A rental firm hires crop-spraying drones to farms by the day. It fits its own motors, pump, flight controller and battery, and needs a folding four-arm frame with a spray tank, sold as a bare kit. Hirers drive it over farm tracks in a pickup, land it hard, splash it with chemicals and lose anything loose. The firm washes and repairs each unit between hires, so damaged parts must come off singly.

The maker is a plastics moulder with a small sheet and tube shop. It has no moulds that unscrew, and assembles by hand.

| Need | Target or limit |
|---|---|
| Volume | 2,000 a year |
| Works cost, tooling included | US$350 at most |
| Spray load | 16 L |
| Take-off mass | 34 kg |
| Peak lift | 167 N at each rotor |
| Bare frame | 7.5 kg at most |
| Folded, standing | within 720 x 720 x 700 mm |
| Motor positions | on a 1,400 mm diagonal |
| Motor clamps (existing) | grip a 40 mm tube end with a 37 mm bore; each motor pod weighs 1.4 kg |
| Battery packs (existing) | 44 to 59 V, up to 6.5 kg |
| Current | 92 A in hover, 260 A for seconds |
| Unfolding | one person, no tools, no loose parts, 2 minutes |
| Tank out for washing | one hand tool, 5 minutes |
| Filler | at least 75 mm clear, with strainer in place |
| Electronics bay | IP65 when closed |
| Landing | 3 g at full mass |
| Parking, full | stable on a 15 degree slope |

The designer's answer:

**What the frame must carry**

Hover takes 34 x 9.81 / 4 = 83 N per rotor, so the 167 N peak is twice that. It acts 700 mm from the centre and bends every joint inboard of it. A 3 g landing puts 34 x 9.81 x 3 / 4 = 250 N on each leg. Hirers add wet nylon, grit and careless hands.

**Folding a 1,400 mm machine into 720 mm**

1. *Arms swing flat round the body on vertical pins.* Lift then has no moment about the pin. An arm that folds downward would put 167 N x 360 mm = 60 N m on its latch or stop.

2. *The hinge stands 340 mm out, with its pin 30 mm to the side, and swings 135 degrees.* The folded tubes lie along the four sides. The width over the lock sleeves is 2 x (370 x 0.707 + 30 + 28) = 639 mm. At 420 mm out, the same sum gives 752 mm, which is too wide. At 300 mm, the longer tube's tip would lie 9 mm from the next arm's axis and strike its hinge. At 340 mm it lies 77 mm away.

3. *A captive threaded sleeve locks each arm.* A cross pin is cheaper, but it gets lost, and its play grows along the arm: 0.1 mm over a 40 mm hinge is 0.9 mm at the motor. The sleeve draws an inside cone over both hinge halves and removes the play. It slides along the tube, then turns about six times on a 6 mm pitch. The lead angle, atan(6 / (3.14 x 47)) = 2.3 degrees, is low enough to hold by friction. Vibration may still slacken it; a shake test must show whether it needs a catch. The clamped motor keeps the sleeve on the tube.

4. *Disc springs load the pin with 1,400 N*, for an estimated 3 N m of friction. That holds a 1.4 kg pod only to 3 / (1.4 x 0.36) = 6 m/s2 sideways; rough tracks exceed this, so the arms need a captive strap, not yet modelled. Brass bushes carry this force past the nylon lugs. A bent hook on each hinge is meant to support the next arm's pod.

**Arms that accept the firm's motors**

5. *The outer arm is bought carbon tube, 40 x 37 x 400 mm*, because the clamps fix its section. Where it leaves the hinge nose it sees 167 N x 294 mm = 49 N m, or 49,000 / 1,683 = 29 MPa. The hinge half is moulded onto its end and keyed through three holes.

6. *The inner stub is 6061-T6 tube of the same section.* It is cheaper than carbon and takes cross bolts well. At the outer bolt hole, the weakest section, 167 N x 553 mm = 92 N m gives about 69 MPa against a yield of 276.

**One hub that ties four arms and keeps water out**

7. *The hub is a single PA6-GF30 moulding.* Two carbon plates with spacers would be stiffer, but need machining on every unit and a separate sealed box. At 2,000 a year and US$350, one tool that forms sockets, bosses and bay is the better spend. Each socket is 77 mm deep and takes 167 N x 537 mm = 90 N m at its mouth.

8. *A 2 mm aluminium brace joins the arm roots over their sockets, inside the hub's rim.* Damp nylon softens and swells, so the brace takes the inward push of the bolts. Its bolt slots run outward, which lets the hub grow.

9. *Canopy and lower cover close the bay on foam gaskets.* A one-way drain and a vent membrane sit in the lower cover. The canopy is ASA, for sunlight. Spray solvents can craze it and the polycarbonate window, so both must be tried with the firm's chemicals.

**A tank that leaves without dismantling the legs**

10. *The tank is rotomoulded HDPE*, which resists spray chemicals and needs only a modest tool. Without unscrewing moulds, its threaded necks are moulded in split tools and spin-welded on. The caps' threads are turned. The filler's 90 mm bore leaves 87 mm clear at the strainer's mouth. The strainer lifts out loose and needs a tether, which the model lacks.

11. *Four shelves carry the tank from the legs.* With four M3 cross bolts out, it drops 70 mm and slides forward, shelves attached. A rubber ring on each leg then holds up the upper rung, which would otherwise slide down. Hung from the hub, a full tank would send its landing load through the hub and the leg mounts; on the shelves it goes straight into the legs.

12. *The battery lies on the tank*, on a 1.5 mm aluminium plate, with about 120 mm of height below the hub.

**Legs for hard landings**

13. *Each side is a ladder, splayed 20 degrees, with legs and skid of 20 x 2 mm aluminium tube.* Fittings are bolted or clamped, so a bent tube is replaced alone; a welded frame would be scrapped whole. The skids are 490 mm long, for parking on a slope. A landing on one skid puts 2 x 250 = 500 N on each of its legs. At the leg's top bolt hole, 500 N x 166 mm = 83 N m gives about 235 MPa against 276; a 1.5 mm wall would see 288 and bend.

**Power through the hub**

14. *The battery plug carries 110 A continuously and 300 A for seconds.* It sits in a holder on a rear leg. Two 16 mm2 leads rise through grommets to M5 studs on the distribution board. Motor cables run inside the arms, past split rubber seals, and loop across the hinges. The drive rail has no fuse and relies on the pack's protection. The firm has yet to confirm that this breaks a short circuit; otherwise the lead needs a fuse.

**Making**

- PA6-GF30 structural fittings: injection moulded with draft; tube seats are finished in jigs, where draft would spoil the fit.
- Lock sleeves: moulded, then bored and threaded on a lathe.
- Stubs, legs, skids, rungs: sawn, drilled and anodised; the stubs' roots are also turned.
- Brace and battery plate: laser cut. Hooks: progressive die. Bushes: turned. Controller deck: routed.
- Canopy, window and caps: injection moulded. Foam gaskets and cap strap: die cut. Distribution board: etched and varnished.
- Seals, grommets, collars, the legs' rings and feet: compression-moulded EPDM.
- Bought: carbon tubes, plug, power terminals, valves, strainer, inserts, springs and fasteners.

**Assembly and service**

1. Fit the hub's inserts, grommets, service seals and window.
2. Press the bushes into the inner hinge halves; rivet these to the stubs; add hooks and collars.
3. Insert the stubs and arm seals, lay on the brace and bolt through. Pin on the outer arms.
4. Fit the board on its cover, then the leg mounts and ladders.
5. Build up the tank, lift it between the ladders and bolt its shelves.
6. Connect the battery leads, then fit deck and canopy.

An outer arm comes off by its pivot screw. Each hinge half is replaced together with its tube, as one is moulded on and the other riveted. The brief wants them off singly: the inner half's rivets can be drilled out, but the outer half misses this, and so do the tank's welded necks. Will the firm accept outer half and tube as one spare, and tank with necks as another? A skid slides out once one foot and its two cross bolts are off.

**Check against the brief**

| Target | Verdict |
|---|---|
| 2,000 a year | Not shown: it means 2,000 / 250 = 8 frames a working day; hours of moulding, turning and assembly must be added up |
| US$350 | Not costed, and to be before release; the one-piece hub, rotomoulded tank, plain tube and aluminium stubs serve it |
| 16 L | To be tested by filling |
| 34 kg take-off | Missed with the heaviest pack: 7.1 + 16 + 6.5 + 4 x 1.4 = 35.2 kg before the pump. If stronger sockets bring the frame to its 7.5 kg limit, a full tank needs a pack under 34 - 7.5 - 16 - 5.6 = 4.9 kg. With the 6.5 kg pack the fill must then stay under 34 - 7.5 - 6.5 - 5.6 = 14.4 L. Each kilogram of pump, hoses and controller takes another off the pack, or a litre off the fill; does the firm accept that? |
| 167 N lift | Missed by the hub, whose damp sockets lack their full margin without the brace; tubes hold a single peak, the carbon at 29 MPa against several hundred, the stub at 69 against 276, but fatigue at its bolt holes still needs a sum; hinges, and the hub with its stronger sockets, to be tested |
| Frame 7.5 kg | Open: an estimated 6.7 to 7.1 kg with leads, which leaves 7.5 - 7.1 = 0.4 kg for the stronger sockets; to be weighed with them |
| Folded size | Met by the bare frame: about 640 x 640 x 630 mm; to be tested with the firm's pods and rotors |
| 1,400 mm diagonal, 40 mm clamp | Met; the tube runs 42 mm past the motor's centre |
| Packs, 44 to 59 V, 6.5 kg | Voltage met: the plug's poles lie 16 - 8 = 8 mm apart, where 59 V needs about 2; the packs' sizes are to be asked for, and the plate's hold on the pack to be tested |
| 92 A, 260 A | The plug's ratings cover both; 260 A briefly exceeds the terminals' 240 A. As a steady rating, which their supplier must confirm, that allows it: hover makes (92 / 240)^2 = 0.15 of the rated heat, and the peak (260 / 240)^2 = 1.17, for seconds. Heating of terminals, leads and board is to be tested |
| Unfolding, 2 minutes | No tools or loose parts; time to be tested |
| Tank out, 5 minutes | One hex key for four bolts; the upper rungs stay up on their rings; time to be tested |
| Filler 75 mm | Met: 87 mm at the strainer's mouth |
| IP65 | To be tested, closed hub only |
| 3 g landing | Leg tubes hold, even with the whole load on one skid's two legs, at 235 MPa against 276; repeated landings may crack them at their top bolt holes, whose life must be calculated; uneven landings and nylon fittings to be drop-tested |
| 15 degree slope | Met: even with all mass at arm height, 540 mm up, it tips at atan(243 / 540) = 24 degrees; 98 mm of forward offset is still allowed at 15 |

One weak spot I can't accept: a damp hub has its full margin at peak lift only while the brace bears, and a broken arm root drops the machine. Its sockets must carry that lift damp and without the brace; their walls are to be worked out, and add mass.

Weak spots still open: the bolt clearances that allow swelling let the rotors rise an estimated 11 to 15 mm at that lift, and each arm roll about 0.17 degree either way. The firm must say whether its flight controller copes, or the clearances must shrink. The hook's contact must be tried with the firm's own pod.

The model that follows doesn't have these stronger sockets, the arms' strap or the strainer's tether. They hold up its release, and so do the costing and the firm's answers on fill, spares, packs and arm play.

design.py (build123d, millimetres) builds the pieces and their assembly, and ends with product, the parts list, where each made piece names the folder of its shop programs. Its other words: bodies: what moves as one, the first standing still; joins: how the copies of a body hold; joints: a tree, each at 0 in the pose drawn; after: joints that move first; holds_by: the pair that keeps a setting, or hand, or load; stops: copies that meet at the end of a range; order: each copy with the way it comes from, and how far; show: about six seconds of the product at work; set: formed after fitting; comes_out: pulls right out; slings: cloth or cord fast to two bodies; carries: the load of its use; yearly: how many are made in a year; spec: the ratings, loads, sizes and flows of such a product; harnesses: wires and cables with their ends, holds and runs, cut to length. Part 1 of 3:

FILE: design.py
import math
from functools import cache

from build123d import *


# ---- Layout: the filler is toward -y, the skids run along y, the arms lie on the diagonals
ARM_Z = 540
ARM_ANGLES = (45, 135, 225, 315)
PIVOT_R, PIVOT_SIDE, FOLD = 340, 30, 135  # hinge: along the arm, beside it, and its swing
DRAFT = 1
RIB_DRAFT = 0.6
SHUT_OFF = 4  # the lean of faces on which mould halves close
ON_Z = (Align.CENTER, Align.CENTER, Align.MIN)

# ---- Holes for standard parts
M3_CLEAR, M4_CLEAR, SPOT_FACE = 3.4, 4.5, 9
M3_INSERT, M4_INSERT = (4, 5), (5, 8)  # heat-set inserts: hole, length
M3_NUT_TRAP = 5.7  # across flats, for ISO 10511 M3
TAPPING_PILOT, TAPPING_DEPTH = 2.3, 9  # for 2.9 x 9.5 thread-forming screws
RIVET_D, RIVET_HOLE = 3.2, 3.3
TANK_CLEAR = 5.5  # for M4 screws into the tank, whose inserts stray with its shrinkage
TANK_INSERT_D, TANK_INSERT_L = 7, 10  # M4 inserts; the wall closes round each
GASKET_T, GASKET_GAP = 3, 2  # closed-cell foam, free and squeezed
M3_WASHER, M4_WASHER, M5_WASHER = (7, 3.2, 0.5), (9, 4.3, 0.8), (10, 5.3, 1)  # ISO 7089 sizes
M4_WIDE_WASHER, M5_WIDE_WASHER = (12, 4.3, 1), (15, 5.3, 1.2)  # DIN 9021 sizes
M4_THICK_WASHER, M5_THICK_WASHER = (12, 4.3, 1.6), (15, 5.3, 2)  # DIN 7349
# Disc springs: outside, bore, thickness, height as set
PIVOT_SPRING = (15, 5.2, 0.7, 0.84)  # 1.25 high when free; a nested pair presses with 1400 N, for about 3 N m of friction
STUB_SPRING = (10, 4.2, 0.5, 0.56)  # 0.75 high when free, 270 N as set
TERMINAL_SPRING = (11, 5.3, 1.2, 1.22)  # DIN 6796 M5, 1.55 high when free

# ---- Arm tubes; the motor seat is the plain 40 x 37 tube end, on a 1400 mm diagonal
TUBE_D, TUBE_BORE, TUBE_L = 40, 37, 400
TUBE_SEAT, HUB_SEAT = 40.25, 40
STUB_ROOT_D, STUB_ROOT_L = 39.88, 80  # the stub is skimmed to 40 d9 where it lies in the hub
SOCKET_FLOOR, STUB_START, STUB_L = 85.5, 86, 248  # the ends
STUB_BOLTS, STUB_BOLT_SEAT = (100, 147), 24  # shoulder screws as cross bolts; their disc springs keep the socket closed on the tube
FITTED_D, FITTED_L, FITTED_THREAD, FITTED_PLAY = 5, 50, 8, 0.02  # their shoulder; only the stub's outer hole is reamed to it, and sets the arm's roll and reach
HUB_BOLT_HOLE, BOLT_CLEAR = 5.1, 5.3  # their drilled holes in the hub; ISO 273 fine for the stub's inner hole and the brace's slots
COLLAR_D, COLLAR_BORE, COLLAR_L, COLLAR_NOTCHES = 49, 39, 8, 8
ARM_SEAL = (38, 39.6, 9, [(-7, 4.2), (0, 2.6), (7, 4.2)])  # its hole; its free size; how far its bores lie beside the cross bolts; places and sizes for two AWG12 wires and a signal lead
SERVICE_SEAL = (16, 17.1, 0, [(-4.2, 2.2), (0, 2.6), (4.2, 2.2)])  # the same for two AWG18 wires and a signal lead
SEAL_L, SEAL_SLIT, SEAL_LAP, SEAL_FLANGE = 6, 1, 2.5, 1
CABLE_WAY = 35  # through the stub's shoulders

# ---- Fold joint: x along the arm from the pivot's station
SOCKET_D, SOCKET_START = 46, -66
RIVET_RINGS, RIVET_SEAT, SOCKET_BUTTON_D = (-56, -26), 24, 13
BLOCK_X, BLOCK_SIDE, BLOCK_TOP = (-2, 10), 27, 27
LUG_R, LUG_ROOT = 7.5, -20
LUG_POCKETS = ([(-14, -13), (-7, -24), (-4.5, -22.5), (-8, -13)], [(-5.5, -13), (-2, -22), (1, -22), (1, -13)], [(3, -13), (3, -22), (6, -23), (7.5, -13)],
               [(-12, -10.5), (7.5, -10.5), (7.5, 6.5), (0.5, 6.5), (0.5, -5.5), (-12, -9.3)])
SLOT_W, NOSE_LIP = 40.3, -8
NOSE_D, NOSE_TIP_D, NOSE_TAPER, NOSE_END = 45, 43, 54, 66
THREAD_D, THREAD_ROOT, THREAD_PITCH, THREAD_SPAN = 49, 45.2, 6, (17, 51)
THREAD_ANGLE, THREAD_FLAT = 60, 2.6  # included angle; width of the groove's floor
RING_T, SPIGOT_END, SPIGOT_BORE = 2, 56, 32  # the spigot's length
STRIP_HALF = 17  # half the height of the outer half's threaded strip
KEY_HOLES, KEY_D = (20, 34, 48), 5  # the melt keys through the carbon tube here
KNUCKLE_R, KNUCKLE_CORE_D, KNUCKLE_HALF, KNUCKLE_FINS, FIN_T = 6.5, 10, 17.5, (-14, -7, 0, 7, 14), 3.6
FOLD_PAST = 8.4  # a bare arm folds on by this angle, until its tip meets the next hinge
PIVOT_HOLE, BUSH_HOLE, BUSH_PRESS, BUSH_L, BUSH_FLANGE_D, BUSH_FLANGE_T = 5.1, 8, 0.08, 7, 14, 1.7  # knurled; the flange faces the knuckle
BUSH_Z = KNUCKLE_HALF + M5_WIDE_WASHER[2] + BUSH_FLANGE_T
PIVOT_SEAT = BUSH_Z + BUSH_L + M5_WIDE_WASHER[2]
SPRING_SEAT = BUSH_Z + BUSH_L + M5_THICK_WASHER[2]  # a thick, hardened washer carries the disc springs' rim on the lower bush's narrow end
SLEEVE_D, SLEEVE_END_D, SLEEVE_L, SLEEVE_GRIP, SLEEVE_LIP, SLEEVE_FLUTES = 56, 47, 62, 40, 55, 30
SLEEVE_BORE, SLEEVE_THREAD_D, SLEEVE_FLAT, SLEEVE_LIP_BORE = 45.8, 49.6, 1.6, 40.4
SLEEVE_RELIEF, SLEEVE_RELIEF_D = (30, 40), 49.8  # run-out of the turned thread
SLEEVE_PARKED, SLEEVE_LOCKED = 83, 17  # its mouth, from the pivot's station; locked, the cones touch and 4 mm of travel are left to squeeze them
HOOK_W, HOOK_T, HOOK_BEND, HOOK_SCREW_Z = 12, 3, 3, 17
HOOK_POCKET = 26  # cores the block out behind the hook
HOOK_TOP, HOOK_LEG, HOOK_FOOT, HOOK_TOE, HOOK_KINK = 23, 45.5, 14, 12, 25

# ---- Hub: z from the arms' level
HUB_HALF = [(58, -172), (143, -87), (130, 14), (143, 87), (58, 172)]
HUB_TOP, HUB_CREASE, HUB_BOTTOM, HUB_WALL, HUB_FLOOR = 28, -3, -34, 3, 3
HUB_TUCK, HUB_CHIN = 3, 7  # how far the lower walls lean in: all round, and in front
HUB_FACE = sum(HUB_HALF[-1]) / math.sqrt(2)
HUB_SOCKET_D, HUB_LIP, NUT_ROOM = 46.5, 1.6, 15
HUB_ARCH, HUB_ARCH_X = [(-94, -35), (-80, -16), (14, -2.5), (82, -5), (94, -35)], 124
LOUVRES, LOUVRE_PITCH, LOUVRE_W, LOUVRE_TOP = 8, 13, 7, -9
PORT_W, PORT_TOP, PORT_PANEL = 60, -10, (56, 34, 1.2)  # the panel round it: half its width at top and bottom, and its step
WINDOW_HALF, WINDOW_LAP, WINDOW_FLANGE, WINDOW_PLAY = [(12, 6), (19, 18), (19.5, HUB_TOP)], 3, 1.5, 0.1
WELL, WELL_TOP = 77, 20  # half across the flats of the central well
RIB_T, RIB_TOP, RIB_RINGS = 2.2, 16, (102, 129, 147)
CANOPY_SCREWS = [(x * sx, y * sy) for x, y in ((50, 150), (131, 76)) for sx in (1, -1) for sy in (1, -1)]
COVER_SCREWS = [(x * sx, y * sy) for x, y in ((82, 34), (34, 82)) for sx in (1, -1) for sy in (1, -1)]
BRACE_SCREWS, DECK_SCREWS = COVER_SCREWS[:4], COVER_SCREWS[4:]
BRACE_T, BRACE_BORE, BRACE_HALF, BRACE_ROOT, BRACE_TIP, BRACE_R = 2, 74, 98, 24, 8, 6
BRACE_TOP = STUB_BOLT_SEAT + BRACE_T
BRACE_BOLT_TRAVEL = (0, 0.5)  # radial slots: the hub swells outward along them, and the bolts push on their inner ends
BRACE_SCREW_TRAVEL = (-0.4, 0.4)  # these run inward too, so that the push stays off the M3 screws
BOSS_D, BIG_BOSS_D = 8, 10
GROMMETS = [(-114, -9), (-114, 9)]
SERVICE_WAYS, SERVICE_COLLAR_D, SERVICE_TOP = [(114, -16), (114, 16)], 21, 4.5  # for the leads of pump and sensors; an XT30 plug passes
GROMMET_HOLE, GROMMET_NECK, GROMMET_BORE, GROMMET_D, GROMMET_LIP, GROMMET_BARB = 12, 12.4, 7, 16, 2, 0.6  # a 7.6 mm lead squeezes its wall by a sixth
COVER_T, COVER_HALF, COVER_EAR, COVER_POST = 2.5, 82, 6, 8
DRAIN, BREATHER, BREATHER_HOLE, MEMBRANE = (0, -64), (0, 64), 4, (12, 0.3)
BOARD_SIZE, BOARD_CORNER, BOARD_T = 110, 20, 2
BOARD_SCREWS = [*[(x, y) for x in (48, -48) for y in (28, -28)], (-29, 0)]
BOARD_LEADS = [(-14, -15), (-14, 15)]  # minus, plus
GUARD_L, GUARD_T, GUARD_H, GUARD_SLOT = 10, 1.6, 22, (12, 3)  # fins of the lower cover, which rise through the board and keep each lug from turning
GUARDS = [(x - 16, y + side) for x, y in BOARD_LEADS for side in (7, -7)]
TERMINAL_W, TERMINAL_H, TERMINAL_STUD, LUG_T = 13, 3, 10, 1.2  # M5 stud terminals for the leads' ring lugs
TERMINAL_GRID, TERMINAL_HOLE, TERMINAL_PIN = (2.54, 2.54, 5, 5), 1.5, 1.13  # square press-fit pins, whose corners cut into the holes' plating
DECK_W, DECK_L, DECK_T, DECK_R, STANDOFF_L = 96, 180, 2, 14, 15
DECK_SLOTS, DECK_SLOT = [(x, y) for x in (34, -34) for y in (-40, 0, 40)], (28, 10)  # cable ways

# ---- Canopy. Rows: y, crown, valley, ridge x and z, foot x and z, edge
CANOPY_ROWS = [(-185, 37, 36, 60, 36, 78, 35, 31), (-150, 53, 47, 65, 50, 85, 43, 35), (-100, 70, 62, 71, 67, 97, 47, 39), (-45, 82, 76, 76, 78, 108, 51, 43),
               (15, 86, 84, 81, 80, 113, 54, 46), (70, 81, 80, 86, 74, 116, 54, 47), (125, 62, 61, 94, 57, 119, 50, 45), (185, 33, 33, 100, 32, 122, 31, 29)]
CANOPY_WALL, CANOPY_LEAN, CANOPY_EDGE, CANOPY_SPAN = 2.4, 6, 3, 152
CANOPY_RIM = HUB_TOP + GASKET_GAP
BROW_W, BROW_OUT, BROW_H = 26, 1.5, 2.5  # over the window
CANOPY_SEAT, CANOPY_WELL_D, CANOPY_HOLE = 36, 7.8, 4  # where the screw heads sit on their sealing washers
TAIL_OUT, TAIL_KNEE, TAIL_TOP, TAIL_SIDE = 4, 23, 38, [(190, 3), (170, 3), (140, CANOPY_RIM), (146, 40), (190, 40)]

# ---- Landing gear: in a ladder, x points outward, y along the skid and z up the legs
SKID_X, SKID_Z, SPLAY, LEG_Y = 293, 16, 20, 68
LEG_D, LEG_WALL, LEG_L, SKID_L, LEG_SEAT, FITTING_D, FITTING_SEAT = 20, 2, 500, 490, 20.25, 26, 12  # with this wall, two legs bear a 3 g landing
CLAMP_SEAT, SOCKET_SLIT, TEE_SLIT, MOUNT_SLIT = 20, 1.6, 25, 32  # the legs' sockets are reamed and slit so deep, and their cross bolts draw them shut
LEG_START = LEG_D / 2  # the leg stands on the skid
TEE_BOLT, TEE_TOP, TEE_FLOOR, TEE_L, TEE_D = 26, 40, 3, 38, 26.5
RUNG_LOW, RUNG_HIGH = 141, 327
RUNG_W, RUNG_H, RUNG_WALL, RUNG_L, RUNG_BOLT, RUNG_HEAD_HOLE, RUNG_HOLES = 10, 16, 1, 108, 21, 6, (-25, 0, 25)
TONGUE_W, TONGUE_H, TONGUE_END = 7.7, 13.6, 28
CLAMP_L, CLAMP_SLIT, FIXING_L = 22, 2.2, 30  # the collar grips once its slit has closed by 1 mm
RUNG_STOP = (25, 19.2, 8)  # a rubber ring under each tank fixing: outside, free bore, height
SHELF_KNEE, SHELF_W, SHELF_T, SHELF_L, SHELF_SCREW, GUSSET_T = 14, 23, 4, 27, 19, 2.6
SHELF_EDGE, SHELF_WALL, SHELF_HOLE = 8.5, 3.5, 7  # the saddle's edge, from the leg's axis, and its wall; the hole takes up 1% of the tank's width
SHELF_NUT = FITTING_D / 2 + SHELF_WALL + 0.2
MOUNT_DEPTH, MOUNT_D, MOUNT_T, MOUNT_BOLT, MOUNT_RIBS = 48, 29, 4.5, 37, (-11, 0, 11)
MOUNT_FLANGE, MOUNT_SCREWS = (-25, 12, 25), [(x, y) for x in (-19, 5) for y in (-19, 19)]
FOOT_L, FOOT_MOUTH_D, FOOT_END, FOOT_GROOVES, FOOT_GRIP = 60, 25, 3, (11, 25), 0.8
HOLDER_Z, HOLDER_SPAN, HOLDER_BOLT = 446, (-38, 25), -31
HOLDER_BACK, HOLDER_BED, HOLDER_SPLIT, HOLDER_L, HOLDER_H = 11.5, 14.5, 23, 42, 50
HOLDER_SCREWS = [(y, z) for y in (-16, 16) for z in (-21, 21)]
PLUG_T, PLUG_H, PLUG_SPAN, PLUG_HOOD, PLUG_PITCH, PLUG_RIB, LID_WALL = 15, 30, (-27, 27), 16, 16, 3, 2.5
PLUG_CONTACT = 8
SIN, COS = math.sin(math.radians(SPLAY)), math.cos(math.radians(SPLAY))
MOUNT_Z = (ARM_Z + HUB_BOTTOM - SKID_Z) / COS
MOUNT_X = SKID_X - MOUNT_Z * SIN
HUB_MOUNT_SCREWS = [(s * (MOUNT_X + x), s * (leg + y)) for s in (1, -1) for leg in (-LEG_Y, LEG_Y) for x, y in MOUNT_SCREWS]
SHELF_Z = SKID_Z + (RUNG_HIGH + FIXING_L / 2) * COS - SHELF_KNEE * SIN
SHELF_X = SKID_X - (RUNG_HIGH + FIXING_L / 2) * SIN - SHELF_KNEE * COS - SHELF_SCREW

# ---- Tank: z from the floor. A facet of the +x half: a point on it, and the bearing and rise of its normal
TANK_WALL, TANK_EDGE, TANK_SEAM, TANK_TOP, TANK_BELT, SUMP_Z, SHOULDER_Z = 3, 6, 1, 374, 280, 208, 386
REAR_PAD, FRONT_PAD = ((0, 184, 352), 90, 7), ((0, -233, 267), -90, -1.5)
TANK_FACETS = [((0, 0, TANK_TOP), 0, 90), ((175, 0, 296), 0, SPLAY), ((175, 0, 296), 0, 2), ((175, 0, 277), 0, -42), ((146, 0, 245), 0, -65), ((0, 0, 226), 0, -90),
               ((0, 170, TANK_TOP), 90, 55), ((0, 184, 364), 90, 10), ((0, 199, 278), 90, -36), ((126, 184, 364), 45, 22), ((141, 190, 330), 45, 1.5), ((142, 191, 279), 45, -30),
               ((0, -172, TANK_TOP), -90, 25), ((0, -197, TANK_BELT), -90, 1.5), ((0, -197, TANK_BELT), -90, -1.5),
               ((146, -195, 321), -40, 36), ((147, -197, TANK_BELT), -45, 1.5), ((147, -197, TANK_BELT), -45, -14)]
SHOULDER_FACETS = [((0, 0, SHOULDER_Z), 0, 90), ((0, 0, 350), 0, -90), ((141, 0, TANK_TOP), 0, 22), ((105, 0, TANK_TOP), 180, 35), ((0, 78, TANK_TOP), 90, 68), ((0, -120, TANK_TOP), -90, 55)]
SUMP_FACETS = [((0, 0, 312), 0, 90), ((0, 0, SUMP_Z), 0, -90), FRONT_PAD, ((47, -233, 267), -6, -4), ((0, -20, SUMP_Z), 90, -78), ((0, 100, 240), 90, 0)]
NECK_Y, NECK_BASE = -240, 402
NECK_D, NECK_PITCH, NECK_TOP, NECK_BORE = 110, 5, 426, 90
NECK_FLANGE, NECK_LAP, NECK_PLAY = 2, 5, 0.3  # both necks are mouldings, spin-welded into the tank by this flange
NECK_L = NECK_TOP - NECK_BASE + NECK_FLANGE
NECK_THREAD_H, NECK_THREAD_Z, NECK_TURNS, NECK_CREST = 2, -16, 2, 1.2  # filler and outlet share this thread form
SNOUT_R, SNOUT_FACETS = 66, [((0, -246, 296), -90, -50), ((0, -170, NECK_BASE), 90, 50), ((69, 0, TANK_BELT - 2), 0, -14)]
POCKET_X, POCKET_W, POCKET_DRAFT = 128, 46, 4  # where the tank sits on its fixings
PAD_FACETS = [(REAR_PAD[0], 270, -REAR_PAD[2]), ((39, 184.5, 348), 297, -1.5), ((0, 215, 0), 90, 0), ((0, 184.5, 347), 270, 45), ((0, 0, 250), 0, -90)]  # the tank shrinks clear of its 2 mm upper ledge
NOTCH_FACETS = [((0, 181, 350), 270, -3), ((12, 183, 350), -20, -3), ((0, 230, 0), 90, 0), ((0, 0, 400), 0, 90), ((0, 181, 348), 270, -30)]
GRIP_FACETS = [((0, 155, TANK_TOP), 270, -58), ((83, 160, TANK_TOP), 20, -50), ((38, 160, TANK_TOP), 220, -50), ((0, 200, 0), 90, 0), ((0, 0, 390), 0, 90), ((0, 0, 366), 0, -90)]  # finger room beside the plate's tongue
PUMP_BAY_FACETS = [((0, 0, 236), 0, 90), ((0, 0, 200), 0, -90), ((64, 0, 230), 0, 25), ((0, 110, 230), 270, 40), ((0, 230, 0), 90, 0)]
REAR_PAD_INSERTS, FRONT_PAD_INSERTS = [(36, 19), (42, 43), (36, 66)], [(34, 16), (33, 38), (21, 42)]  # sideways, and down from the facet's point
PUMP_INSERTS = [(x, y) for x in (40, -40) for y in (125, 150)]
OUTLET_Y, OUTLET_D, OUTLET_L, OUTLET_BORE = -90, 40, 22, 22
CAP_D, CAP_H, CAP_T, CAP_SCALLOPS, CAP_RIBS, CAP_BOSS_D, CAP_BOSS_H = 122, 21, 3, 12, 4, 18, 3.2
CAP_SEAT, CAP_BORE, CAP_ROOT, CAP_RELIEF_D = 0.8, 1.2, 5, 5.2  # over the neck's diameter
CAP_FLAT, CAP_RELIEF, CAP_LASH = 1.4, (-6.5, -0.5), 0.35  # the groove's floor, its run-out, and the play that the gasket takes up
VENT_D, VENT_T, VENT_HOLE = 28, 2.5, 3
VENT_STEM, VENT_BARB, VENT_GRIP = 13, 0.3, 3
VALVE_D, VALVE_HOLE, VALVE_WALL, VALVE_PORTS, VALVE_PORT_D, VALVE_SEAT = 13, 3, 2.5, (3.9, 6), 1.8, 0.3  # umbrella valve: its seat's holes, and the seat's height in the cap
OUTLET_CAP_D, O_RING_BORE, O_RING_CORD = 52, 30, 2.5
HOSE_STEM, HOSE_BARB, HOSE_BORE, HOSE_ROOT, HOSE_L = 9, 10, 6, 4, 18  # tail for the pump's 12 x 8 hose
STRAP_T, STRAP_W, STRAP_REACH, STRAP_RING_D, STRAP_LIFT = 1.5, 18, 62, 124, 1.5
STRAP_BORES = (NECK_D + 2 * TANK_SEAM, CAP_BOSS_D + 0.6)  # the ring is stretched over the neck's thread
STRAP_R = (NECK_TOP + GASKET_GAP + CAP_T + STRAP_LIFT - NECK_BASE - STRAP_T) / 2
PLATE_T, PLATE_R = 1.5, 5
PLATE_HALF = [(62, -124), (70, -131), (90, -131), (100, -120), (100, 153), (44, 153), (28, 172)]
PLATE_SCREWS, PLATE_LATCH, LATCH_TRAVEL = [(21, -116), (-21, -116)], (0, 160), 8  # the rear hole is a slot, for the tank's shrinkage and its growth in the sun
SLOT_D = 6
PLATE_SLOTS = [((s * 16, y), (s * 50, y - 30)) for s in (1, -1) for y in range(-77, 113, 21)] + [((s * x, y - 15), (s * x, y + 15)) for s in (1, -1) for x in (75, 87) for y in (-100, -46, 32, 112)]
CAP_GASKET = (NECK_D + CAP_SEAT + 1, 104)  # it bears on 3 mm of the rim, with about 60 N
FILTER_FLANGE_D, FILTER_D, FILTER_L = 96, 89, 48
BAR_X, BAR_PITCH, BAR_W, BAR_T, BAR_H = 124, 44, 11, 3, 6


# ---- Sketches and features that several pieces share
def slope(height, angle=DRAFT):
    return abs(height) * math.tan(math.radians(angle))


def outline(points, plane=Plane.XY):
    return Face(Wire.make_polygon([plane.from_local_coords((a, b, 0)) for a, b in points]))


def level(points, z):
    return outline(points, Plane.XY.offset(z))


def both_sides(half):
    return [*half, *[(-x, y) for x, y in reversed(half)]]


def oblong(x0, x1, y0, y1):
    return [(x0, y0), (x1, y0), (x1, y1), (x0, y1)]


def polygon(half_across, sides=8):
    r = half_across / math.cos(math.pi / sides)
    return [(r * math.cos((2 * k + 1) * math.pi / sides), r * math.sin((2 * k + 1) * math.pi / sides)) for k in range(sides)]


def inset(points, by):
    """An anticlockwise outline with its sides moved in, all alike or each by its own distance."""
    lines = []
    for k, (a, b) in enumerate(zip(points, [*points[1:], points[0]])):
        nx, ny = (a[1] - b[1]) / math.dist(a, b), (b[0] - a[0]) / math.dist(a, b)
        lines.append((nx, ny, nx * a[0] + ny * a[1] + (by[k] if isinstance(by, list) else by)))
    return [((c * e - b * f) / (a * e - b * d), (a * f - c * d) / (a * e - b * d)) for (a, b, c), (d, e, f) in zip([lines[-1], *lines], lines)]


def prism(*rings):
    """A solid with flat faces through rings of corners whose sides are parallel."""
    sides = [[a[k - 1], a[k], b[k], b[k - 1]] for a, b in zip(rings, rings[1:]) for k in range(len(a))]
    return Solid(Shell([Face(Wire.make_polygon(corners)) for corners in (rings[0], *sides, rings[-1])]))


def stacked(*levels):
    return prism(*[[(x, y, z) for x, y in points] for points, z in levels])


def drafted(points, start, end, plane=Plane.XY, angle=DRAFT):
    """An outline extruded from start to end along the plane's normal, narrowing by the draft angle."""
    return prism(*[[plane.from_local_coords((a, b, z)) for a, b in inset(points, slope(z - start, angle))] for z in (start, end)])


def rod(d, start, end, angle=0):
    """A cylinder between two points; with a draft angle it narrows toward the end."""
    way = Vector(end) - Vector(start)
    seam = Vector(1, 0, 0) if abs(way.Z) > 0.7 * way.length else Vector(0, 0, -1)
    plane = Plane(start, x_dir=seam - seam.project_to_line(way), z_dir=way)
    return Solid.make_cone(d / 2, d / 2 - slope(way.length, angle), way.length, plane) if angle else Solid.make_cylinder(d / 2, way.length, plane)


def boss(d, root, tip, angle=DRAFT):
    """A drafted boss, d across at its tip."""
    add(rod(d, tip, root, -angle))


def hole(d, start, end, angle=0):
    add(rod(d, start, end, angle), mode=Mode.SUBTRACT)


def seat_core(d, mouth, floor):
    return rod(d - 0.4, mouth, floor, RIB_DRAFT)


def seat(d, mouth, floor, moulded, blind=False):
    """A tube's seat: cored small with draft, then drilled parallel. A blind one ends in the drill's cone."""
    add(seat_core(d, mouth, floor) if moulded else rod(d, mouth, floor), mode=Mode.SUBTRACT)
    if blind and not moulded:
        add(Solid.make_cone(d / 2, 1, slope(d / 2 - 1, 31), Plane(floor, z_dir=Vector(floor) - Vector(mouth))), mode=Mode.SUBTRACT)


def lead_in(d, mouth, way):
    hole(d + 1, mouth, Vector(mouth) + Vector(way) * 1.5, 45)


def slit(mouth, way, depth):
    """Across a leg's socket, square to its cross bolt."""
    return drafted(oblong(-SOCKET_SLIT / 2, SOCKET_SLIT / 2, -LEG_D, LEG_D), mouth + way * depth, mouth, angle=-RIB_DRAFT)


def valve_holes(at, low, high):
    """An umbrella valve's seat: a hole for its stem, and the ports that it covers."""
    hole(VALVE_HOLE, (*at, low), (*at, high))
    for port in PolarLocations(*VALVE_PORTS).local_locations:
        hole(VALVE_PORT_D, port.position + Vector(*at, low), port.position + Vector(*at, high))


def thread_turn(narrow_d, narrow_w, wide_d, z, pitch=THREAD_PITCH):
    """One right-hand turn of a trapezoidal ridge or groove, which starts at height z."""
    wide_w = narrow_w + slope(wide_d - narrow_d, THREAD_ANGLE / 2)
    section = outline([(narrow_d / 2, z - narrow_w / 2), (wide_d / 2, z - wide_w / 2), (wide_d / 2, z + wide_w / 2), (narrow_d / 2, z + narrow_w / 2)], Plane.XZ)
    return Solid.sweep(section, Wire([Edge.make_helix(pitch, pitch, narrow_d / 2, center=(0, 0, z))]), is_frenet=True)


# ---- Body
HUB_OUTLINE = both_sides(HUB_HALF)
HUB_UNDERSIDE = inset(HUB_OUTLINE, [HUB_TUCK] * (len(HUB_OUTLINE) - 1) + [HUB_CHIN])
HUB_FRONT = HUB_HALF[0][1]
HUB_INSERTS = [(BOSS_D, M3_INSERT, CANOPY_SCREWS, HUB_TOP), (BOSS_D, M3_INSERT, COVER_SCREWS, STUB_BOLT_SEAT),
               (BOSS_D, M3_INSERT, COVER_SCREWS, HUB_BOTTOM), (BIG_BOSS_D, M4_INSERT, HUB_MOUNT_SCREWS, HUB_BOTTOM)]


def on_arm(angle, r, z=0):
    return (r * math.cos(math.radians(angle)), r * math.sin(math.radians(angle)), z)


def hub_form(wall=0):
    return stacked((inset(HUB_UNDERSIDE, wall), HUB_BOTTOM), (inset(HUB_OUTLINE, wall + slope(HUB_TOP - HUB_CREASE)), HUB_CREASE), (inset(HUB_OUTLINE, wall), HUB_TOP))


def hub_pockets(rim, mouth, rib_tip, rings, spines):
    """The cells that are cored out on one side of the hub's floor, between its ribs, sockets and well"""
    half, bay, floor = RIB_T / 2, LEG_Y + MOUNT_SCREWS[0][1], math.copysign(HUB_FLOOR / 2, mouth)
    with BuildPart() as hoops:
        for r in reversed(rings):
            if r == rings[0]:  # only the innermost ring runs on through the side bays, where leads and hoses pass
                Box(400, 2 * bay, 80, mode=Mode.SUBTRACT)
            add(drafted(polygon(r + half), 0, rib_tip, angle=RIB_DRAFT))
            add(drafted(polygon(r - half), 0, rib_tip, angle=-RIB_DRAFT), mode=Mode.SUBTRACT)
    ribs = [oblong(x - half, x + half, HUB_FRONT, -HUB_FRONT) for x in spines] + [oblong(HUB_FRONT, -HUB_FRONT, y - half, y + half) for y in (bay, -bay)]
    cheek = oblong(HUB_ARCH_X - RIB_T - 0.6, HUB_ARCH_X + 1, bay, HUB_HALF[3][1] + 16)
    ribs += [[(sx * x, sy * y) for x, y in cheek[::sx * sy]] for sx in (1, -1) for sy in (1, -1) if mouth < 0]
    with BuildPart() as pockets:
        add(drafted(rim, mouth, floor, angle=RIB_DRAFT))
        add(drafted(polygon(WELL + HUB_WALL + 0.5), 0, min(mouth, WELL_TOP), angle=RIB_DRAFT), mode=Mode.SUBTRACT)
        add([hoops.part, *[drafted(rib, 0, rib_tip, angle=RIB_DRAFT) for rib in ribs]], mode=Mode.SUBTRACT)
        add([rod(d, (*at, z), (*at, 0), -RIB_DRAFT) for d, _, places, z in HUB_INSERTS for at in places if z * mouth > 0]
            + [rod(BIG_BOSS_D, on_arm(a, r, math.copysign(STUB_BOLT_SEAT, mouth)), on_arm(a, r), -DRAFT) for a in ARM_ANGLES for r in STUB_BOLTS], mode=Mode.SUBTRACT)
        if mouth > 0:
            add([rod(SERVICE_COLLAR_D, (*at, SERVICE_TOP), (*at, 0), -DRAFT) for at in SERVICE_WAYS], mode=Mode.SUBTRACT)
        add([rod(d - 0.2, (*at, z), (*at, floor), RIB_DRAFT) for _, (d, _), places, z in HUB_INSERTS for at in places if z * mouth > 0])
        add([rod(HUB_SOCKET_D, on_arm(a, WELL - 2), on_arm(a, HUB_FACE)) for a in ARM_ANGLES], mode=Mode.SUBTRACT)
    return pockets.part


def make_hub(moulded=False):
    spines = [x for x, _ in DECK_SCREWS[::2]]
    louvres = [(k - (LOUVRES - 1) / 2) * LOUVRE_PITCH for k in range(LOUVRES)]
    with BuildPart() as hub:
        add(hub_form())
        top, bottom, step = PORT_PANEL
        add(stacked((oblong(-bottom, bottom, -HUB_FRONT - 6, step - HUB_FRONT - HUB_TUCK), HUB_BOTTOM), (oblong(-top, top, -HUB_FRONT - 6, -HUB_FRONT - 0.7), HUB_CREASE)))
        for angle in ARM_ANGLES:
            add(rod(COLLAR_D - 2, on_arm(angle, HUB_FACE - HUB_TUCK), on_arm(angle, HUB_FACE)))  # square land for the collar
            seat(HUB_SEAT, on_arm(angle, HUB_FACE), on_arm(angle, SOCKET_FLOOR), moulded, blind=True)
            lead_in(HUB_SEAT, on_arm(angle, HUB_FACE), on_arm(angle, -1))
            hole(ARM_SEAL[0], on_arm(angle, SOCKET_FLOOR), on_arm(angle, WELL - 1), RIB_DRAFT)
        for side in (1, -1):
            add(prism(*[[(side * (x + slope(z - HUB_BOTTOM + 1, RIB_DRAFT)), y, z) for y, z in HUB_ARCH] for x in (HUB_ARCH_X, HUB_ARCH_X + 30)]), mode=Mode.SUBTRACT)
        extrude(outline(both_sides(WINDOW_HALF), Plane.XZ.offset(-HUB_FRONT)), 5, both=True, mode=Mode.SUBTRACT)
        add([drafted(oblong(x - LOUVRE_W / 2, x + LOUVRE_W / 2, HUB_FRONT - 2, HUB_FRONT + HUB_CHIN - 0.3), HUB_BOTTOM, LOUVRE_TOP) for x in louvres], mode=Mode.SUBTRACT)
        add(stacked(*[(oblong(-HUB_HALF[0][0] + by, HUB_HALF[0][0] - by, HUB_FRONT + HUB_WALL + by, HUB_FRONT + HUB_CHIN - by / 2), z) for by, z in ((1.2, LOUVRE_TOP + 2), (0.6, HUB_FLOOR))]), mode=Mode.SUBTRACT)  # cores the chin
        add(drafted(oblong(-PORT_W / 2, PORT_W / 2, -HUB_FRONT - HUB_TUCK - 0.4, 5 - HUB_FRONT), HUB_BOTTOM, PORT_TOP, angle=2), mode=Mode.SUBTRACT)
        add([hub_pockets(inset(HUB_OUTLINE, HUB_WALL), HUB_TOP, RIB_TOP, STUB_BOLTS, spines),
             hub_pockets(inset(HUB_UNDERSIDE, HUB_LIP), HUB_BOTTOM, HUB_BOTTOM + 1, RIB_RINGS, [0, *spines])], mode=Mode.SUBTRACT)
        add([*[drafted(polygon(WELL), 0, z, angle=-RIB_DRAFT) for z in (HUB_BOTTOM, HUB_TOP)],
             *[rod(d, (*at, z), (*at, z - math.copysign(length + 2, z))) for _, (d, length), places, z in HUB_INSERTS for at in places],
             *[rod(GROMMET_HOLE, (*at, HUB_FLOOR), (*at, -HUB_FLOOR)) for at in GROMMETS],
             *[rod(SERVICE_SEAL[0], (*at, 0), (*at, z), -DRAFT) for at in SERVICE_WAYS for z in (SERVICE_TOP, -HUB_FLOOR)],
             *[rod(NUT_ROOM, on_arm(a, r, -STUB_BOLT_SEAT), on_arm(a, r, HUB_BOTTOM), -3) for a in ARM_ANGLES for r in STUB_BOLTS],
             *[rod(HUB_BOLT_HOLE, on_arm(a, r, HUB_TOP), on_arm(a, r, HUB_BOTTOM)) for a in ARM_ANGLES for r in STUB_BOLTS if not moulded]], mode=Mode.SUBTRACT)
    return hub.part


BRACE_BOLTS = [on_arm(angle, r)[:2] for angle in ARM_ANGLES for r in STUB_BOLTS]
BRACE_SLOTS = [(width, [Vector(at) + Vector(at).normalized() * end for end in travel])
               for width, places, travel in ((BOLT_CLEAR, BRACE_BOLTS, BRACE_BOLT_TRAVEL), (M3_CLEAR, COVER_SCREWS, BRACE_SCREW_TRAVEL)) for at in places]


def make_hub_brace():
    """A top plate that ties the four arm roots together round the well, and takes the push of their bending moments"""
    tip = STUB_BOLTS[1] + BRACE_TIP
    finger = [(BRACE_HALF, -BRACE_ROOT), (tip, -BRACE_TIP), (tip, BRACE_TIP), (BRACE_HALF, BRACE_ROOT), *polygon(BRACE_HALF)[:2]]
    with BuildPart() as brace:
        with BuildSketch() as flat:
            add(outline([tuple(Vector(corner).rotate(Axis.Z, angle))[:2] for angle in ARM_ANGLES for corner in finger]))
            add(outline(polygon(BRACE_BORE)), mode=Mode.SUBTRACT)
            fillet(flat.vertices(), BRACE_R)
            for width, (inner, outer) in BRACE_SLOTS:
                SlotCenterPoint((inner + outer) / 2, outer, width, mode=Mode.SUBTRACT)
        extrude(amount=BRACE_T)
    return brace.part


def canopy_section(row, wall):
    y, crown, valley, ridge_x, ridge, foot_x, foot, edge = row
    steep = (ridge - foot) / (foot_x - ridge_x)
    shift = wall * steep / 2
    half = [(foot_x - shift, foot), ((foot_x + ridge_x) / 2 - shift, foot + 0.68 * (ridge - foot)), (ridge_x - shift / 2, ridge), (0.55 * ridge_x, valley), (0.25 * ridge_x, (2 * crown + valley) / 3)]
    points = [Vector(x, y, z - wall) for x, z in (*half, (0, crown), *[(-x, z) for x, z in reversed(half)])]
    rest = [points[-1], (-CANOPY_SPAN, y, edge - wall), (-CANOPY_SPAN, y, -10), (CANOPY_SPAN, y, -10), (CANOPY_SPAN, y, edge - wall), points[0]]
    steps = [-12, -10, -8, -4.4, -2, 0, 2, 4.4, 8, 10, 12]
    return Face(Wire([Edge.make_spline(points, parameters=steps), *[Edge.make_line(a, b) for a, b in zip(rest, rest[1:])]]))


@cache
def canopy_form(wall=0):
    """The canopy's outside, or what lies one wall inside it."""
    with BuildPart() as form:
        loft([canopy_section(row, wall) for row in CANOPY_ROWS])
        add(drafted(inset(HUB_OUTLINE, wall), CANOPY_RIM - wall, 100, angle=CANOPY_LEAN), mode=Mode.INTERSECT)
    return form.part


def make_canopy():
    with BuildPart() as tail:
        add(stacked(*[(inset(HUB_OUTLINE, by), z) for by, z in ((-TAIL_OUT - 0.5, 0), (-TAIL_OUT, TAIL_KNEE), (1.5, TAIL_TOP))]))
        extrude(outline(TAIL_SIDE, Plane.YZ), CANOPY_SPAN, both=True, mode=Mode.INTERSECT)
        add(drafted(inset(HUB_OUTLINE, -1.5), 0, CANOPY_RIM, angle=2), mode=Mode.SUBTRACT)
    with BuildPart() as posts:
        add([rod(CANOPY_WELL_D + 2.6, (*at, HUB_TOP), (*at, 70), -DRAFT) for at in CANOPY_SCREWS])
        add(canopy_form(CANOPY_WALL / 2).fuse(Solid.make_box(400, 400, 5, Plane((-200, -200, HUB_TOP)))), mode=Mode.INTERSECT)
    with BuildPart() as canopy:
        add(canopy_form())
        roof = [f for f in canopy.faces() if f.normal_at().Z > 0.5]
        fillet([e for e in canopy.edges() if sum(e in f.edges() for f in roof) == 1], CANOPY_EDGE)
        add([tail.part, drafted(oblong(-BROW_W / 2, BROW_W / 2, HUB_FRONT - BROW_OUT, HUB_FRONT + 2), CANOPY_RIM, CANOPY_RIM + BROW_H, angle=15)])
        add(canopy_form(CANOPY_WALL), mode=Mode.SUBTRACT)
        add(posts.part)
        add([rod(CANOPY_WELL_D, (*at, CANOPY_SEAT), (*at, 70), -DRAFT) for at in CANOPY_SCREWS], mode=Mode.SUBTRACT)
        add([rod(CANOPY_HOLE, (*at, HUB_TOP), (*at, CANOPY_SEAT)) for at in CANOPY_SCREWS], mode=Mode.SUBTRACT)
    return canopy.part


CANOPY_GASKET = (HUB_OUTLINE, inset(HUB_OUTLINE, HUB_WALL + 0.5))
COVER_GASKET = (polygon(WELL + 2.5), polygon(WELL - 1))


def flat_gasket(outer, inner):
    with BuildPart() as gasket:
        extrude(outline(outer), GASKET_T)
        extrude(outline(inner), GASKET_T, mode=Mode.SUBTRACT)
    return gasket.part


def make_canopy_gasket():
    return flat_gasket(*CANOPY_GASKET)


def make_cover_gasket():
    return flat_gasket(*COVER_GASKET)


def make_window():
    """z points out of the hub, from the inside of its wall."""
    pane = inset(both_sides(WINDOW_HALF), WINDOW_PLAY)
    with BuildPart() as window:
        extrude(outline(inset(pane, [-WINDOW_LAP, -WINDOW_LAP, 0, -WINDOW_LAP, -WINDOW_LAP, -WINDOW_LAP])), -WINDOW_FLANGE)
        add(drafted(pane, 0, HUB_WALL + 1, angle=2))
        add(drafted(inset(pane, 2), -WINDOW_FLANGE, HUB_WALL - 1, angle=3), mode=Mode.SUBTRACT)
    return window.part


def make_grommet():
    """Pushed up through the hub's floor until its barb catches"""
    r, z, bore = GROMMET_NECK / 2, HUB_FLOOR / 2, GROMMET_BORE / 2
    with BuildPart() as grommet:
        revolve(outline([(bore, -z - GROMMET_LIP), (GROMMET_D / 2, -z - GROMMET_LIP), (GROMMET_D / 2, -z), (r, -z), (r, z), (r + GROMMET_BARB, z), (r + GROMMET_BARB, z + 0.5), (r - 1, z + 3), (bore, z + 3)], Plane.XZ))
    return grommet.part


def make_lower_cover():
    """Closes the well from below and carries the distribution board"""
    with BuildPart() as cover:
        with BuildSketch():
            add(outline(polygon(COVER_HALF)))
            with Locations(*COVER_SCREWS):
                Circle(COVER_EAR)
        extrude(amount=-COVER_T)
        add(drafted(polygon(WELL - 1.5), 0, 5))
        add(drafted(polygon(WELL - 3.3), 0, 5, angle=-DRAFT), mode=Mode.SUBTRACT)
        for at in COVER_SCREWS:
            boss(6, (*at, 0), (*at, GASKET_GAP))
            hole(M3_CLEAR, (*at, GASKET_GAP), (*at, -COVER_T))
        for at in BOARD_SCREWS:
            boss(BOSS_D, (*at, 0), (*at, COVER_POST))
            hole(M3_INSERT[0], (*at, COVER_POST), (*at, 0))
        add([drafted(oblong(x - GUARD_L / 2, x + GUARD_L / 2, y - GUARD_T / 2, y + GUARD_T / 2), GUARD_H, 0, angle=-RIB_DRAFT) for x, y in GUARDS])
        valve_holes(DRAIN, -COVER_T, 0)
        hole(BREATHER_HOLE, (*BREATHER, -COVER_T), (*BREATHER, 0))
    return cover.part


BOARD_OUTLINE = both_sides([(BOARD_SIZE / 2 - BOARD_CORNER, -BOARD_SIZE / 2), (BOARD_SIZE / 2, BOARD_CORNER - BOARD_SIZE / 2), (BOARD_SIZE / 2, BOARD_SIZE / 2 - BOARD_CORNER), (BOARD_SIZE / 2 - BOARD_CORNER, BOARD_SIZE / 2)])


def make_distribution_board():
    with BuildPart() as board:
        with BuildSketch():
            add(outline(BOARD_OUTLINE))
            with Locations(*BOARD_SCREWS):
                Circle(1.6, mode=Mode.SUBTRACT)
            with Locations(*BOARD_LEADS), GridLocations(*TERMINAL_GRID):
                Circle(TERMINAL_HOLE / 2, mode=Mode.SUBTRACT)
            with Locations(*GUARDS):
                SlotOverall(*GUARD_SLOT, mode=Mode.SUBTRACT)
        extrude(amount=BOARD_T)
    return board.part


def make_controller_deck():
    with BuildPart() as deck:
        with BuildSketch():
            RectangleRounded(DECK_W, DECK_L, DECK_R)
            with Locations(*DECK_SCREWS):
                Circle(M3_CLEAR / 2, mode=Mode.SUBTRACT)
            with Locations(*DECK_SLOTS):
                SlotOverall(*DECK_SLOT, rotation=90, mode=Mode.SUBTRACT)
        extrude(amount=DECK_T)
    return deck.part


# ---- Arms
STUB_HOLES = [(d, r - STUB_START, (0, 0, 1)) for d, r in zip((BOLT_CLEAR, FITTED_D), STUB_BOLTS)] + [(RIVET_HOLE, PIVOT_R + x - STUB_START, way) for x in RIVET_RINGS for way in ((0, 0, 1), (0, 1, 0))]
RIVET_WAYS = [Vector(0, 0, 1), Vector(0, 1, 0), Vector(0, 0, -1), Vector(0, -1, 0)]
HOOK_X = sum(BLOCK_X) / 2


def make_stub():
    with BuildPart() as stub:
        with BuildSketch(Plane.YZ):
            Circle(TUBE_D / 2)
            Circle(TUBE_BORE / 2, mode=Mode.SUBTRACT)
        extrude(amount=STUB_L)
        with BuildSketch(Plane.YZ):
            Circle(TUBE_D / 2)
            Circle(STUB_ROOT_D / 2, mode=Mode.SUBTRACT)
        extrude(amount=STUB_ROOT_L, mode=Mode.SUBTRACT)
        for d, x, way in STUB_HOLES:
            hole(d, Vector(x, 0, 0) + Vector(way) * TUBE_D, Vector(x, 0, 0) - Vector(way) * TUBE_D)
    return stub.part


def make_arm_collar():
    with BuildPart() as collar:
        with BuildSketch():
            Circle(COLLAR_D / 2)
            Circle(COLLAR_BORE / 2, mode=Mode.SUBTRACT)
        extrude(amount=COLLAR_L)
        chamfer(collar.edges().group_by(Axis.Z)[-1], 0.8)
        with BuildSketch(Plane.XY.offset(3)):
            with PolarLocations(COLLAR_D / 2 + 0.5, COLLAR_NOTCHES, 180 / COLLAR_NOTCHES):
                Circle(2)
        extrude(amount=COLLAR_L, mode=Mode.SUBTRACT)
    return collar.part


def lead_seal(d, free_d, aside, bores):
    """A split bung, shut by a skin until it is used. It is pulled out so that the plugs can pass its hole; the skin is cut along the slit,
    the leads are laid into their bores, and the hole squeezes slit and bores shut as it is pushed back"""
    with BuildPart() as seal:
        Cylinder(free_d / 2, SEAL_L, align=ON_Z)
        chamfer(seal.edges().group_by(Axis.Z)[-1], 1.2)
        add(rod(d + 2 * SEAL_LAP, (0, 0, 0), (0, 0, -SEAL_FLANGE)))
        for x, bore in bores:
            hole(bore, (x, aside, SEAL_L), (x, aside, 0))
        add(drafted(oblong(bores[0][0], d, aside - SEAL_SLIT / 2, aside + SEAL_SLIT / 2), 0, SEAL_L, angle=-RIB_DRAFT), mode=Mode.SUBTRACT)
    return seal.part


def make_arm_seal():
    return lead_seal(*ARM_SEAL)


def make_service_seal():
    return lead_seal(*SERVICE_SEAL)


@cache
def threaded_nose():
    """The thread and cone that the two hinge halves make up between them, along x."""
    start, end = THREAD_SPAN
    with BuildPart() as nose:
        revolve(outline([(0, 0), (NOSE_D / 2, 0), (NOSE_D / 2, start - 2), (THREAD_D / 2, start), (THREAD_D / 2, end), (NOSE_D / 2, end + 2), (NOSE_D / 2, NOSE_TAPER), (NOSE_TIP_D / 2, NOSE_END), (0, NOSE_END)], Plane.XZ))
        first = (SLEEVE_PARKED + THREAD_PITCH / 2) % THREAD_PITCH + THREAD_PITCH
        for k in range(8):
            add(thread_turn(THREAD_ROOT, THREAD_FLAT, THREAD_D + 0.6, first + k * THREAD_PITCH), mode=Mode.SUBTRACT)
    return nose.part.rotate(Axis.Y, 90)

def make_inner_hinge_half(moulded=False):
    back, front = BLOCK_X
    stub_end = STUB_START + STUB_L - PIVOT_R
    with BuildPart() as half:
        add(threaded_nose())
        split(bisect_by=Plane((0, NOSE_LIP, 0), z_dir=(0, 1, 0)))
        r = SOCKET_D / 2
        revolve(outline([(SOCKET_START, 0), (0, 0), (0, r), (SOCKET_START + 3, r), (SOCKET_START + 2, r + 0.6), (SOCKET_START, r + 0.6)]), Axis.X)
        plan = [(front, BLOCK_SIDE), (back, BLOCK_SIDE), (back, -4), (LUG_ROOT, -10), (-6.2, -PIVOT_SIDE - 3.8), (7.2, -PIVOT_SIDE - 1), (front, -12)]
        for z in (BLOCK_TOP, -BLOCK_TOP):
            add(drafted(plan, 0, z, angle=RIB_DRAFT))
            boss(2 * LUG_R, (0, -PIVOT_SIDE, 0), (0, -PIVOT_SIDE, z), RIB_DRAFT)
            add([drafted(pocket, z, z - math.copysign(4.5, z), angle=2) for pocket in LUG_POCKETS], mode=Mode.SUBTRACT)
            add(drafted(oblong(back + 2.5, front - 2.5, 9, BLOCK_SIDE - 2.5), z, z - math.copysign(6.5, z), angle=2), mode=Mode.SUBTRACT)
            seat(BUSH_HOLE, (0, -PIVOT_SIDE, z), (0, -PIVOT_SIDE, z - math.copysign(5, z) if moulded else 0), moulded)
            boss(SOCKET_BUTTON_D, (sum(RIVET_RINGS) / 2, 0, 0), (sum(RIVET_RINGS) / 2, 0, math.copysign(r + 1.2, z)))
        add([rod(7.5, Vector(x, 0, 0) + way * RIVET_SEAT, Vector(x, 0, 0) + way * (r - 1), -20) for x in RIVET_RINGS for way in RIVET_WAYS])
        # The slot that the tube swings into runs on between the lugs
        gap = [(0, -SLOT_W / 2), (0, SLOT_W / 2), (-50, SLOT_W / 2 + slope(50, RIB_DRAFT)), (-50, -SLOT_W / 2 - slope(50, RIB_DRAFT))]
        with BuildPart(mode=Mode.SUBTRACT):
            extrude(outline(gap, Plane.YZ.offset(LUG_ROOT - 1)), NOSE_END - LUG_ROOT + 2, dir=(1, 0, 0))
            hole(SOCKET_D, (SOCKET_START, 0, 0), (0, 0, 0))
            add(rod(SLOT_W, (0, 0, 0), (NOSE_END + 1, 0, 0)))
        seat(TUBE_SEAT, (SOCKET_START, 0, 0), (stub_end, 0, 0), moulded, blind=True)
        lead_in(TUBE_SEAT, (SOCKET_START, 0, 0), (1, 0, 0))
        hole(CABLE_WAY, (stub_end, 0, 0), (0, 0, 0), DRAFT)
        for z in (HOOK_SCREW_Z, -HOOK_SCREW_Z):
            boss(BOSS_D, (HOOK_X, BLOCK_SIDE - 1, z), (HOOK_X, BLOCK_SIDE, z))  # level seats for the hook
            hole(TAPPING_PILOT, (HOOK_X, BLOCK_SIDE, z), (HOOK_X, BLOCK_SIDE - TAPPING_DEPTH, z))
        add(drafted(oblong(back + 2.5, front - 2.5, -HOOK_POCKET / 2, HOOK_POCKET / 2), -BLOCK_SIDE, 0.6 - r, Plane.XZ, 2), mode=Mode.SUBTRACT)
        if not moulded:
            add([rod(RIVET_HOLE, Vector(x, 0, 0) + way * RIVET_SEAT, Vector(x, 0, 0) + way * 10) for x in RIVET_RINGS for way in RIVET_WAYS], mode=Mode.SUBTRACT)
    return half.part


def make_carbon_tube():
    """In the outer hinge half's frame; bought cut to length, with its key holes."""
    with BuildPart() as tube:
        add(rod(TUBE_D, (RING_T, 0, 0), (RING_T + TUBE_L, 0, 0)))
        hole(TUBE_BORE, (RING_T, 0, 0), (RING_T + TUBE_L, 0, 0))
        for x in KEY_HOLES:
            hole(KEY_D, (x, 0, 0), (x, -TUBE_D, 0))
    return tube.part


def make_outer_hinge_half(moulded=False):
    with BuildPart() as fins:
        with BuildSketch():
            with Locations((0, -PIVOT_SIDE)):
                Circle(KNUCKLE_R)
            add(outline([(0, -12), (0, -PIVOT_SIDE), (5, -PIVOT_SIDE - 3.8), (12.5, -22), (13, -12)]))
        extrude(amount=STRIP_HALF, both=True)
        with BuildPart(mode=Mode.INTERSECT):
            for z in KNUCKLE_FINS:
                add(prism(*[[(x, y, z + side * (FIN_T / 2 - slope(x + y - 10, RIB_DRAFT))) for x, y in oblong(-10, 20, -45, -10)] for side in (1, -1)]))
    with BuildPart() as half:
        add(threaded_nose())
        add(drafted(oblong(-5, NOSE_END + 5, -STRIP_HALF, STRIP_HALF), 5, 30, Plane.XZ), mode=Mode.INTERSECT)
        add(rod(KNUCKLE_CORE_D, (0, -PIVOT_SIDE, -KNUCKLE_HALF), (0, -PIVOT_SIDE, KNUCKLE_HALF)))
        add(prism(*[[(x, -y, z) for x, z in oblong(0, t, -h, h)] for t, h, y in ((5.4, STRIP_HALF - 0.3, 12), (5.1, STRIP_HALF - 0.7, PIVOT_SIDE))]))
        add(fins.part)
        add([rod(2 * KNUCKLE_R - 0.4, (0, -PIVOT_SIDE, side * KNUCKLE_FINS[-1]), (0, -PIVOT_SIDE, side * KNUCKLE_HALF)) for side in (1, -1)])  # lands for the friction washers
        hole(TUBE_D, (RING_T, 0, 0), (NOSE_END, 0, 0))
        revolve(outline([(0, 0), (SPIGOT_END, 0), (SPIGOT_END, TUBE_BORE / 2), (RING_T, TUBE_BORE / 2), (RING_T, TUBE_D / 2), (0, TUBE_D / 2)]), Axis.X)
        add([rod(KEY_D, (x, -17, 0), (x, -21, 0)) for x in KEY_HOLES])
        hole(SPIGOT_BORE, (0, 0, 0), (SPIGOT_END, 0, 0), RIB_DRAFT)
        if moulded:
            for z in (KNUCKLE_HALF, -KNUCKLE_HALF):
                seat(PIVOT_HOLE, (0, -PIVOT_SIDE, z), (0, -PIVOT_SIDE, 0), moulded)
        else:
            hole(PIVOT_HOLE, (0, -PIVOT_SIDE, KNUCKLE_HALF), (0, -PIVOT_SIDE, -KNUCKLE_HALF))
    return half.part


def make_lock_sleeve(moulded=False):
    cone_start = NOSE_TAPER - SLEEVE_LOCKED
    cone_end = (NOSE_D - (NOSE_D - NOSE_TIP_D) * (SLEEVE_LIP - cone_start) / (NOSE_END - NOSE_TAPER)) / 2
    r, lean = SLEEVE_D / 2, slope(SLEEVE_GRIP, RIB_DRAFT)
    mouth = NOSE_D / 2 + slope(cone_start, 0.55)
    with BuildPart() as sleeve:
        revolve(outline([(mouth + 1, 0), (r, 0), (r - lean, SLEEVE_GRIP + 1), (SLEEVE_END_D / 2 + 0.3, SLEEVE_LIP + 1), (SLEEVE_END_D / 2, SLEEVE_L - 1), (SLEEVE_END_D / 2 - 1, SLEEVE_L), (SLEEVE_LIP_BORE / 2, SLEEVE_L),
                         (SLEEVE_LIP_BORE / 2 + 0.1, SLEEVE_LIP + 1), (cone_end, SLEEVE_LIP), (NOSE_D / 2, cone_start), (mouth, 1)], Plane.XZ))
        flute = rod(3.6, (r + 1.1, 0, 3), (r + 1.1 - 1.3 * lean, 0, SLEEVE_GRIP + 8))
        add([flute.rotate(Axis.Z, (k + 0.5) * 360 / SLEEVE_FLUTES) for k in range(SLEEVE_FLUTES)], mode=Mode.SUBTRACT)
        if not moulded:
            hole(SLEEVE_BORE, (0, 0, 0), (0, 0, SLEEVE_RELIEF[0]))
            hole(SLEEVE_RELIEF_D, (0, 0, SLEEVE_RELIEF[0]), (0, 0, SLEEVE_RELIEF[1]))
            for k in range(-1, 6):
                add(thread_turn(SLEEVE_THREAD_D, SLEEVE_FLAT, SLEEVE_BORE - 0.6, k * THREAD_PITCH), mode=Mode.SUBTRACT)
    return sleeve.part


def make_pivot_bush():
    r = (BUSH_HOLE + BUSH_PRESS) / 2
    with BuildPart() as bush:
        revolve(outline([(PIVOT_HOLE / 2, -BUSH_L), (r - 0.4, -BUSH_L), (r, 0.4 - BUSH_L), (r, 0), (BUSH_FLANGE_D / 2, 0), (BUSH_FLANGE_D / 2, BUSH_FLANGE_T), (PIVOT_HOLE / 2, BUSH_FLANGE_T)], Plane.XZ))
    return bush.part


def make_parking_hook():
    """The motor pod of the next arm rests on it when folded. Its leg lies on y = 0; the foot points along +y and turns up at the toe."""
    r, kink = HOOK_BEND + HOOK_T / 2, math.radians(HOOK_KINK)
    heel = Vector(HOOK_T / 2, HOOK_TOP - HOOK_LEG - r)
    ball = heel + Vector(r + HOOK_FOOT + r * math.tan(kink / 2), 0)
    toe = ball + Vector(math.cos(kink), math.sin(kink)) * (HOOK_TOE + r * math.tan(kink / 2))
    with BuildPart() as hook:
        with BuildSketch(Plane.YZ):
            with BuildLine():
                FilletPolyline((HOOK_T / 2, HOOK_TOP), heel, ball, toe, radius=r)
            trace(line_width=HOOK_T)
        extrude(amount=HOOK_W / 2, both=True)
        for z in (HOOK_SCREW_Z, -HOOK_SCREW_Z):
            hole(M3_CLEAR, (0, 0, z), (0, HOOK_T, z))
    return hook.part


# ---- Landing gear
LEG_HOLES = [(z - LEG_START, (1, 0, 0)) for z in (TEE_BOLT, RUNG_HIGH, MOUNT_Z - MOUNT_BOLT)]
PLUG_LEG_HOLES = [*LEG_HOLES, (HOLDER_Z + HOLDER_BOLT - LEG_START, (0, 1, 0))]
MOUNT_PLANE = Plane((0, 0, 0), x_dir=(COS, 0, -SIN), z_dir=(SIN, 0, COS))  # level, in a ladder's frame
SHELF_PLANE = Plane((-SHELF_KNEE, 0, FIXING_L / 2), x_dir=MOUNT_PLANE.x_dir, z_dir=MOUNT_PLANE.z_dir)


def make_leg(holes=LEG_HOLES):
    with BuildPart() as leg:
        with BuildSketch():
            Circle(LEG_D / 2)
            Circle(LEG_D / 2 - LEG_WALL, mode=Mode.SUBTRACT)
        extrude(amount=LEG_L)
        for z, way in holes:
            hole(M3_CLEAR, Vector(0, 0, z) + Vector(way) * LEG_D, Vector(0, 0, z) - Vector(way) * LEG_D)
    return leg.part


def make_plug_leg():
    return make_leg(PLUG_LEG_HOLES)


def make_skid():
    with BuildPart() as skid:
        with BuildSketch(Plane.XZ):
            Circle(LEG_D / 2)
            Circle(LEG_D / 2 - LEG_WALL, mode=Mode.SUBTRACT)
        extrude(amount=SKID_L / 2, both=True)
        for y in (LEG_Y, -LEG_Y):
            hole(M3_CLEAR, (LEG_D, y, 0), (-LEG_D, y, 0))
    return skid.part


def make_rung():
    with BuildPart() as rung:
        with BuildSketch(Plane.XZ):
            Rectangle(RUNG_W, RUNG_H)
            Rectangle(RUNG_W - 2 * RUNG_WALL, RUNG_H - 2 * RUNG_WALL, mode=Mode.SUBTRACT)
        extrude(amount=RUNG_L / 2, both=True)
        for y in (LEG_Y - RUNG_BOLT, RUNG_BOLT - LEG_Y):
            hole(RUNG_HEAD_HOLE, (RUNG_W, y, 0), (0, y, 0))  # the head passes this wall and bears on the clamp's ear
            hole(M3_CLEAR, (0, y, 0), (-RUNG_W, y, 0))
        for y in RUNG_HOLES:
            hole(M3_CLEAR, (0, y, RUNG_H), (0, y, -RUNG_H))
    return rung.part


def nut_trap(x, z):
    """On the inner side of a fitting; the nut bears at x from the leg's axis."""
    boss(BIG_BOSS_D, (4 - x, 0, z), (-x - 3, 0, z))
    add(drafted([(a, b + z) for a, b in polygon(M3_NUT_TRAP / 2, 6)], -x, -x - 4, Plane.YZ, -DRAFT), mode=Mode.SUBTRACT)


def cross_bolt(z, moulded):
    """A seat for an M3 head on the outer side of a fitting, and the hole through it."""
    hole(7, (FITTING_SEAT, 0, z), (FITTING_SEAT + 4, 0, z), -5)
    if not moulded:
        hole(M3_CLEAR, (FITTING_SEAT, 0, z), (-FITTING_D, 0, z))


def make_tee(moulded=False):
    with BuildPart() as tee:
        add(rod(TEE_D, (0, -TEE_L / 2, 0), (0, TEE_L / 2, 0)))
        add(rod(FITTING_D, (0, 0, 0), (0, 0, TEE_TOP)))
        for z in (0, TEE_BOLT):
            nut_trap(FITTING_SEAT, z)
            cross_bolt(z, moulded)
        for side in (1, -1):
            seat(LEG_SEAT, (0, side * TEE_L / 2, 0), (0, 0, 0), moulded)
            lead_in(LEG_SEAT, (0, side * TEE_L / 2, 0), (0, -side, 0))
        seat(CLAMP_SEAT, (0, 0, TEE_TOP), (0, 0, TEE_FLOOR), moulded, blind=True)
        lead_in(CLAMP_SEAT, (0, 0, TEE_TOP), (0, 0, -1))
        add(slit(TEE_TOP, -1, TEE_SLIT), mode=Mode.SUBTRACT)
    return tee.part
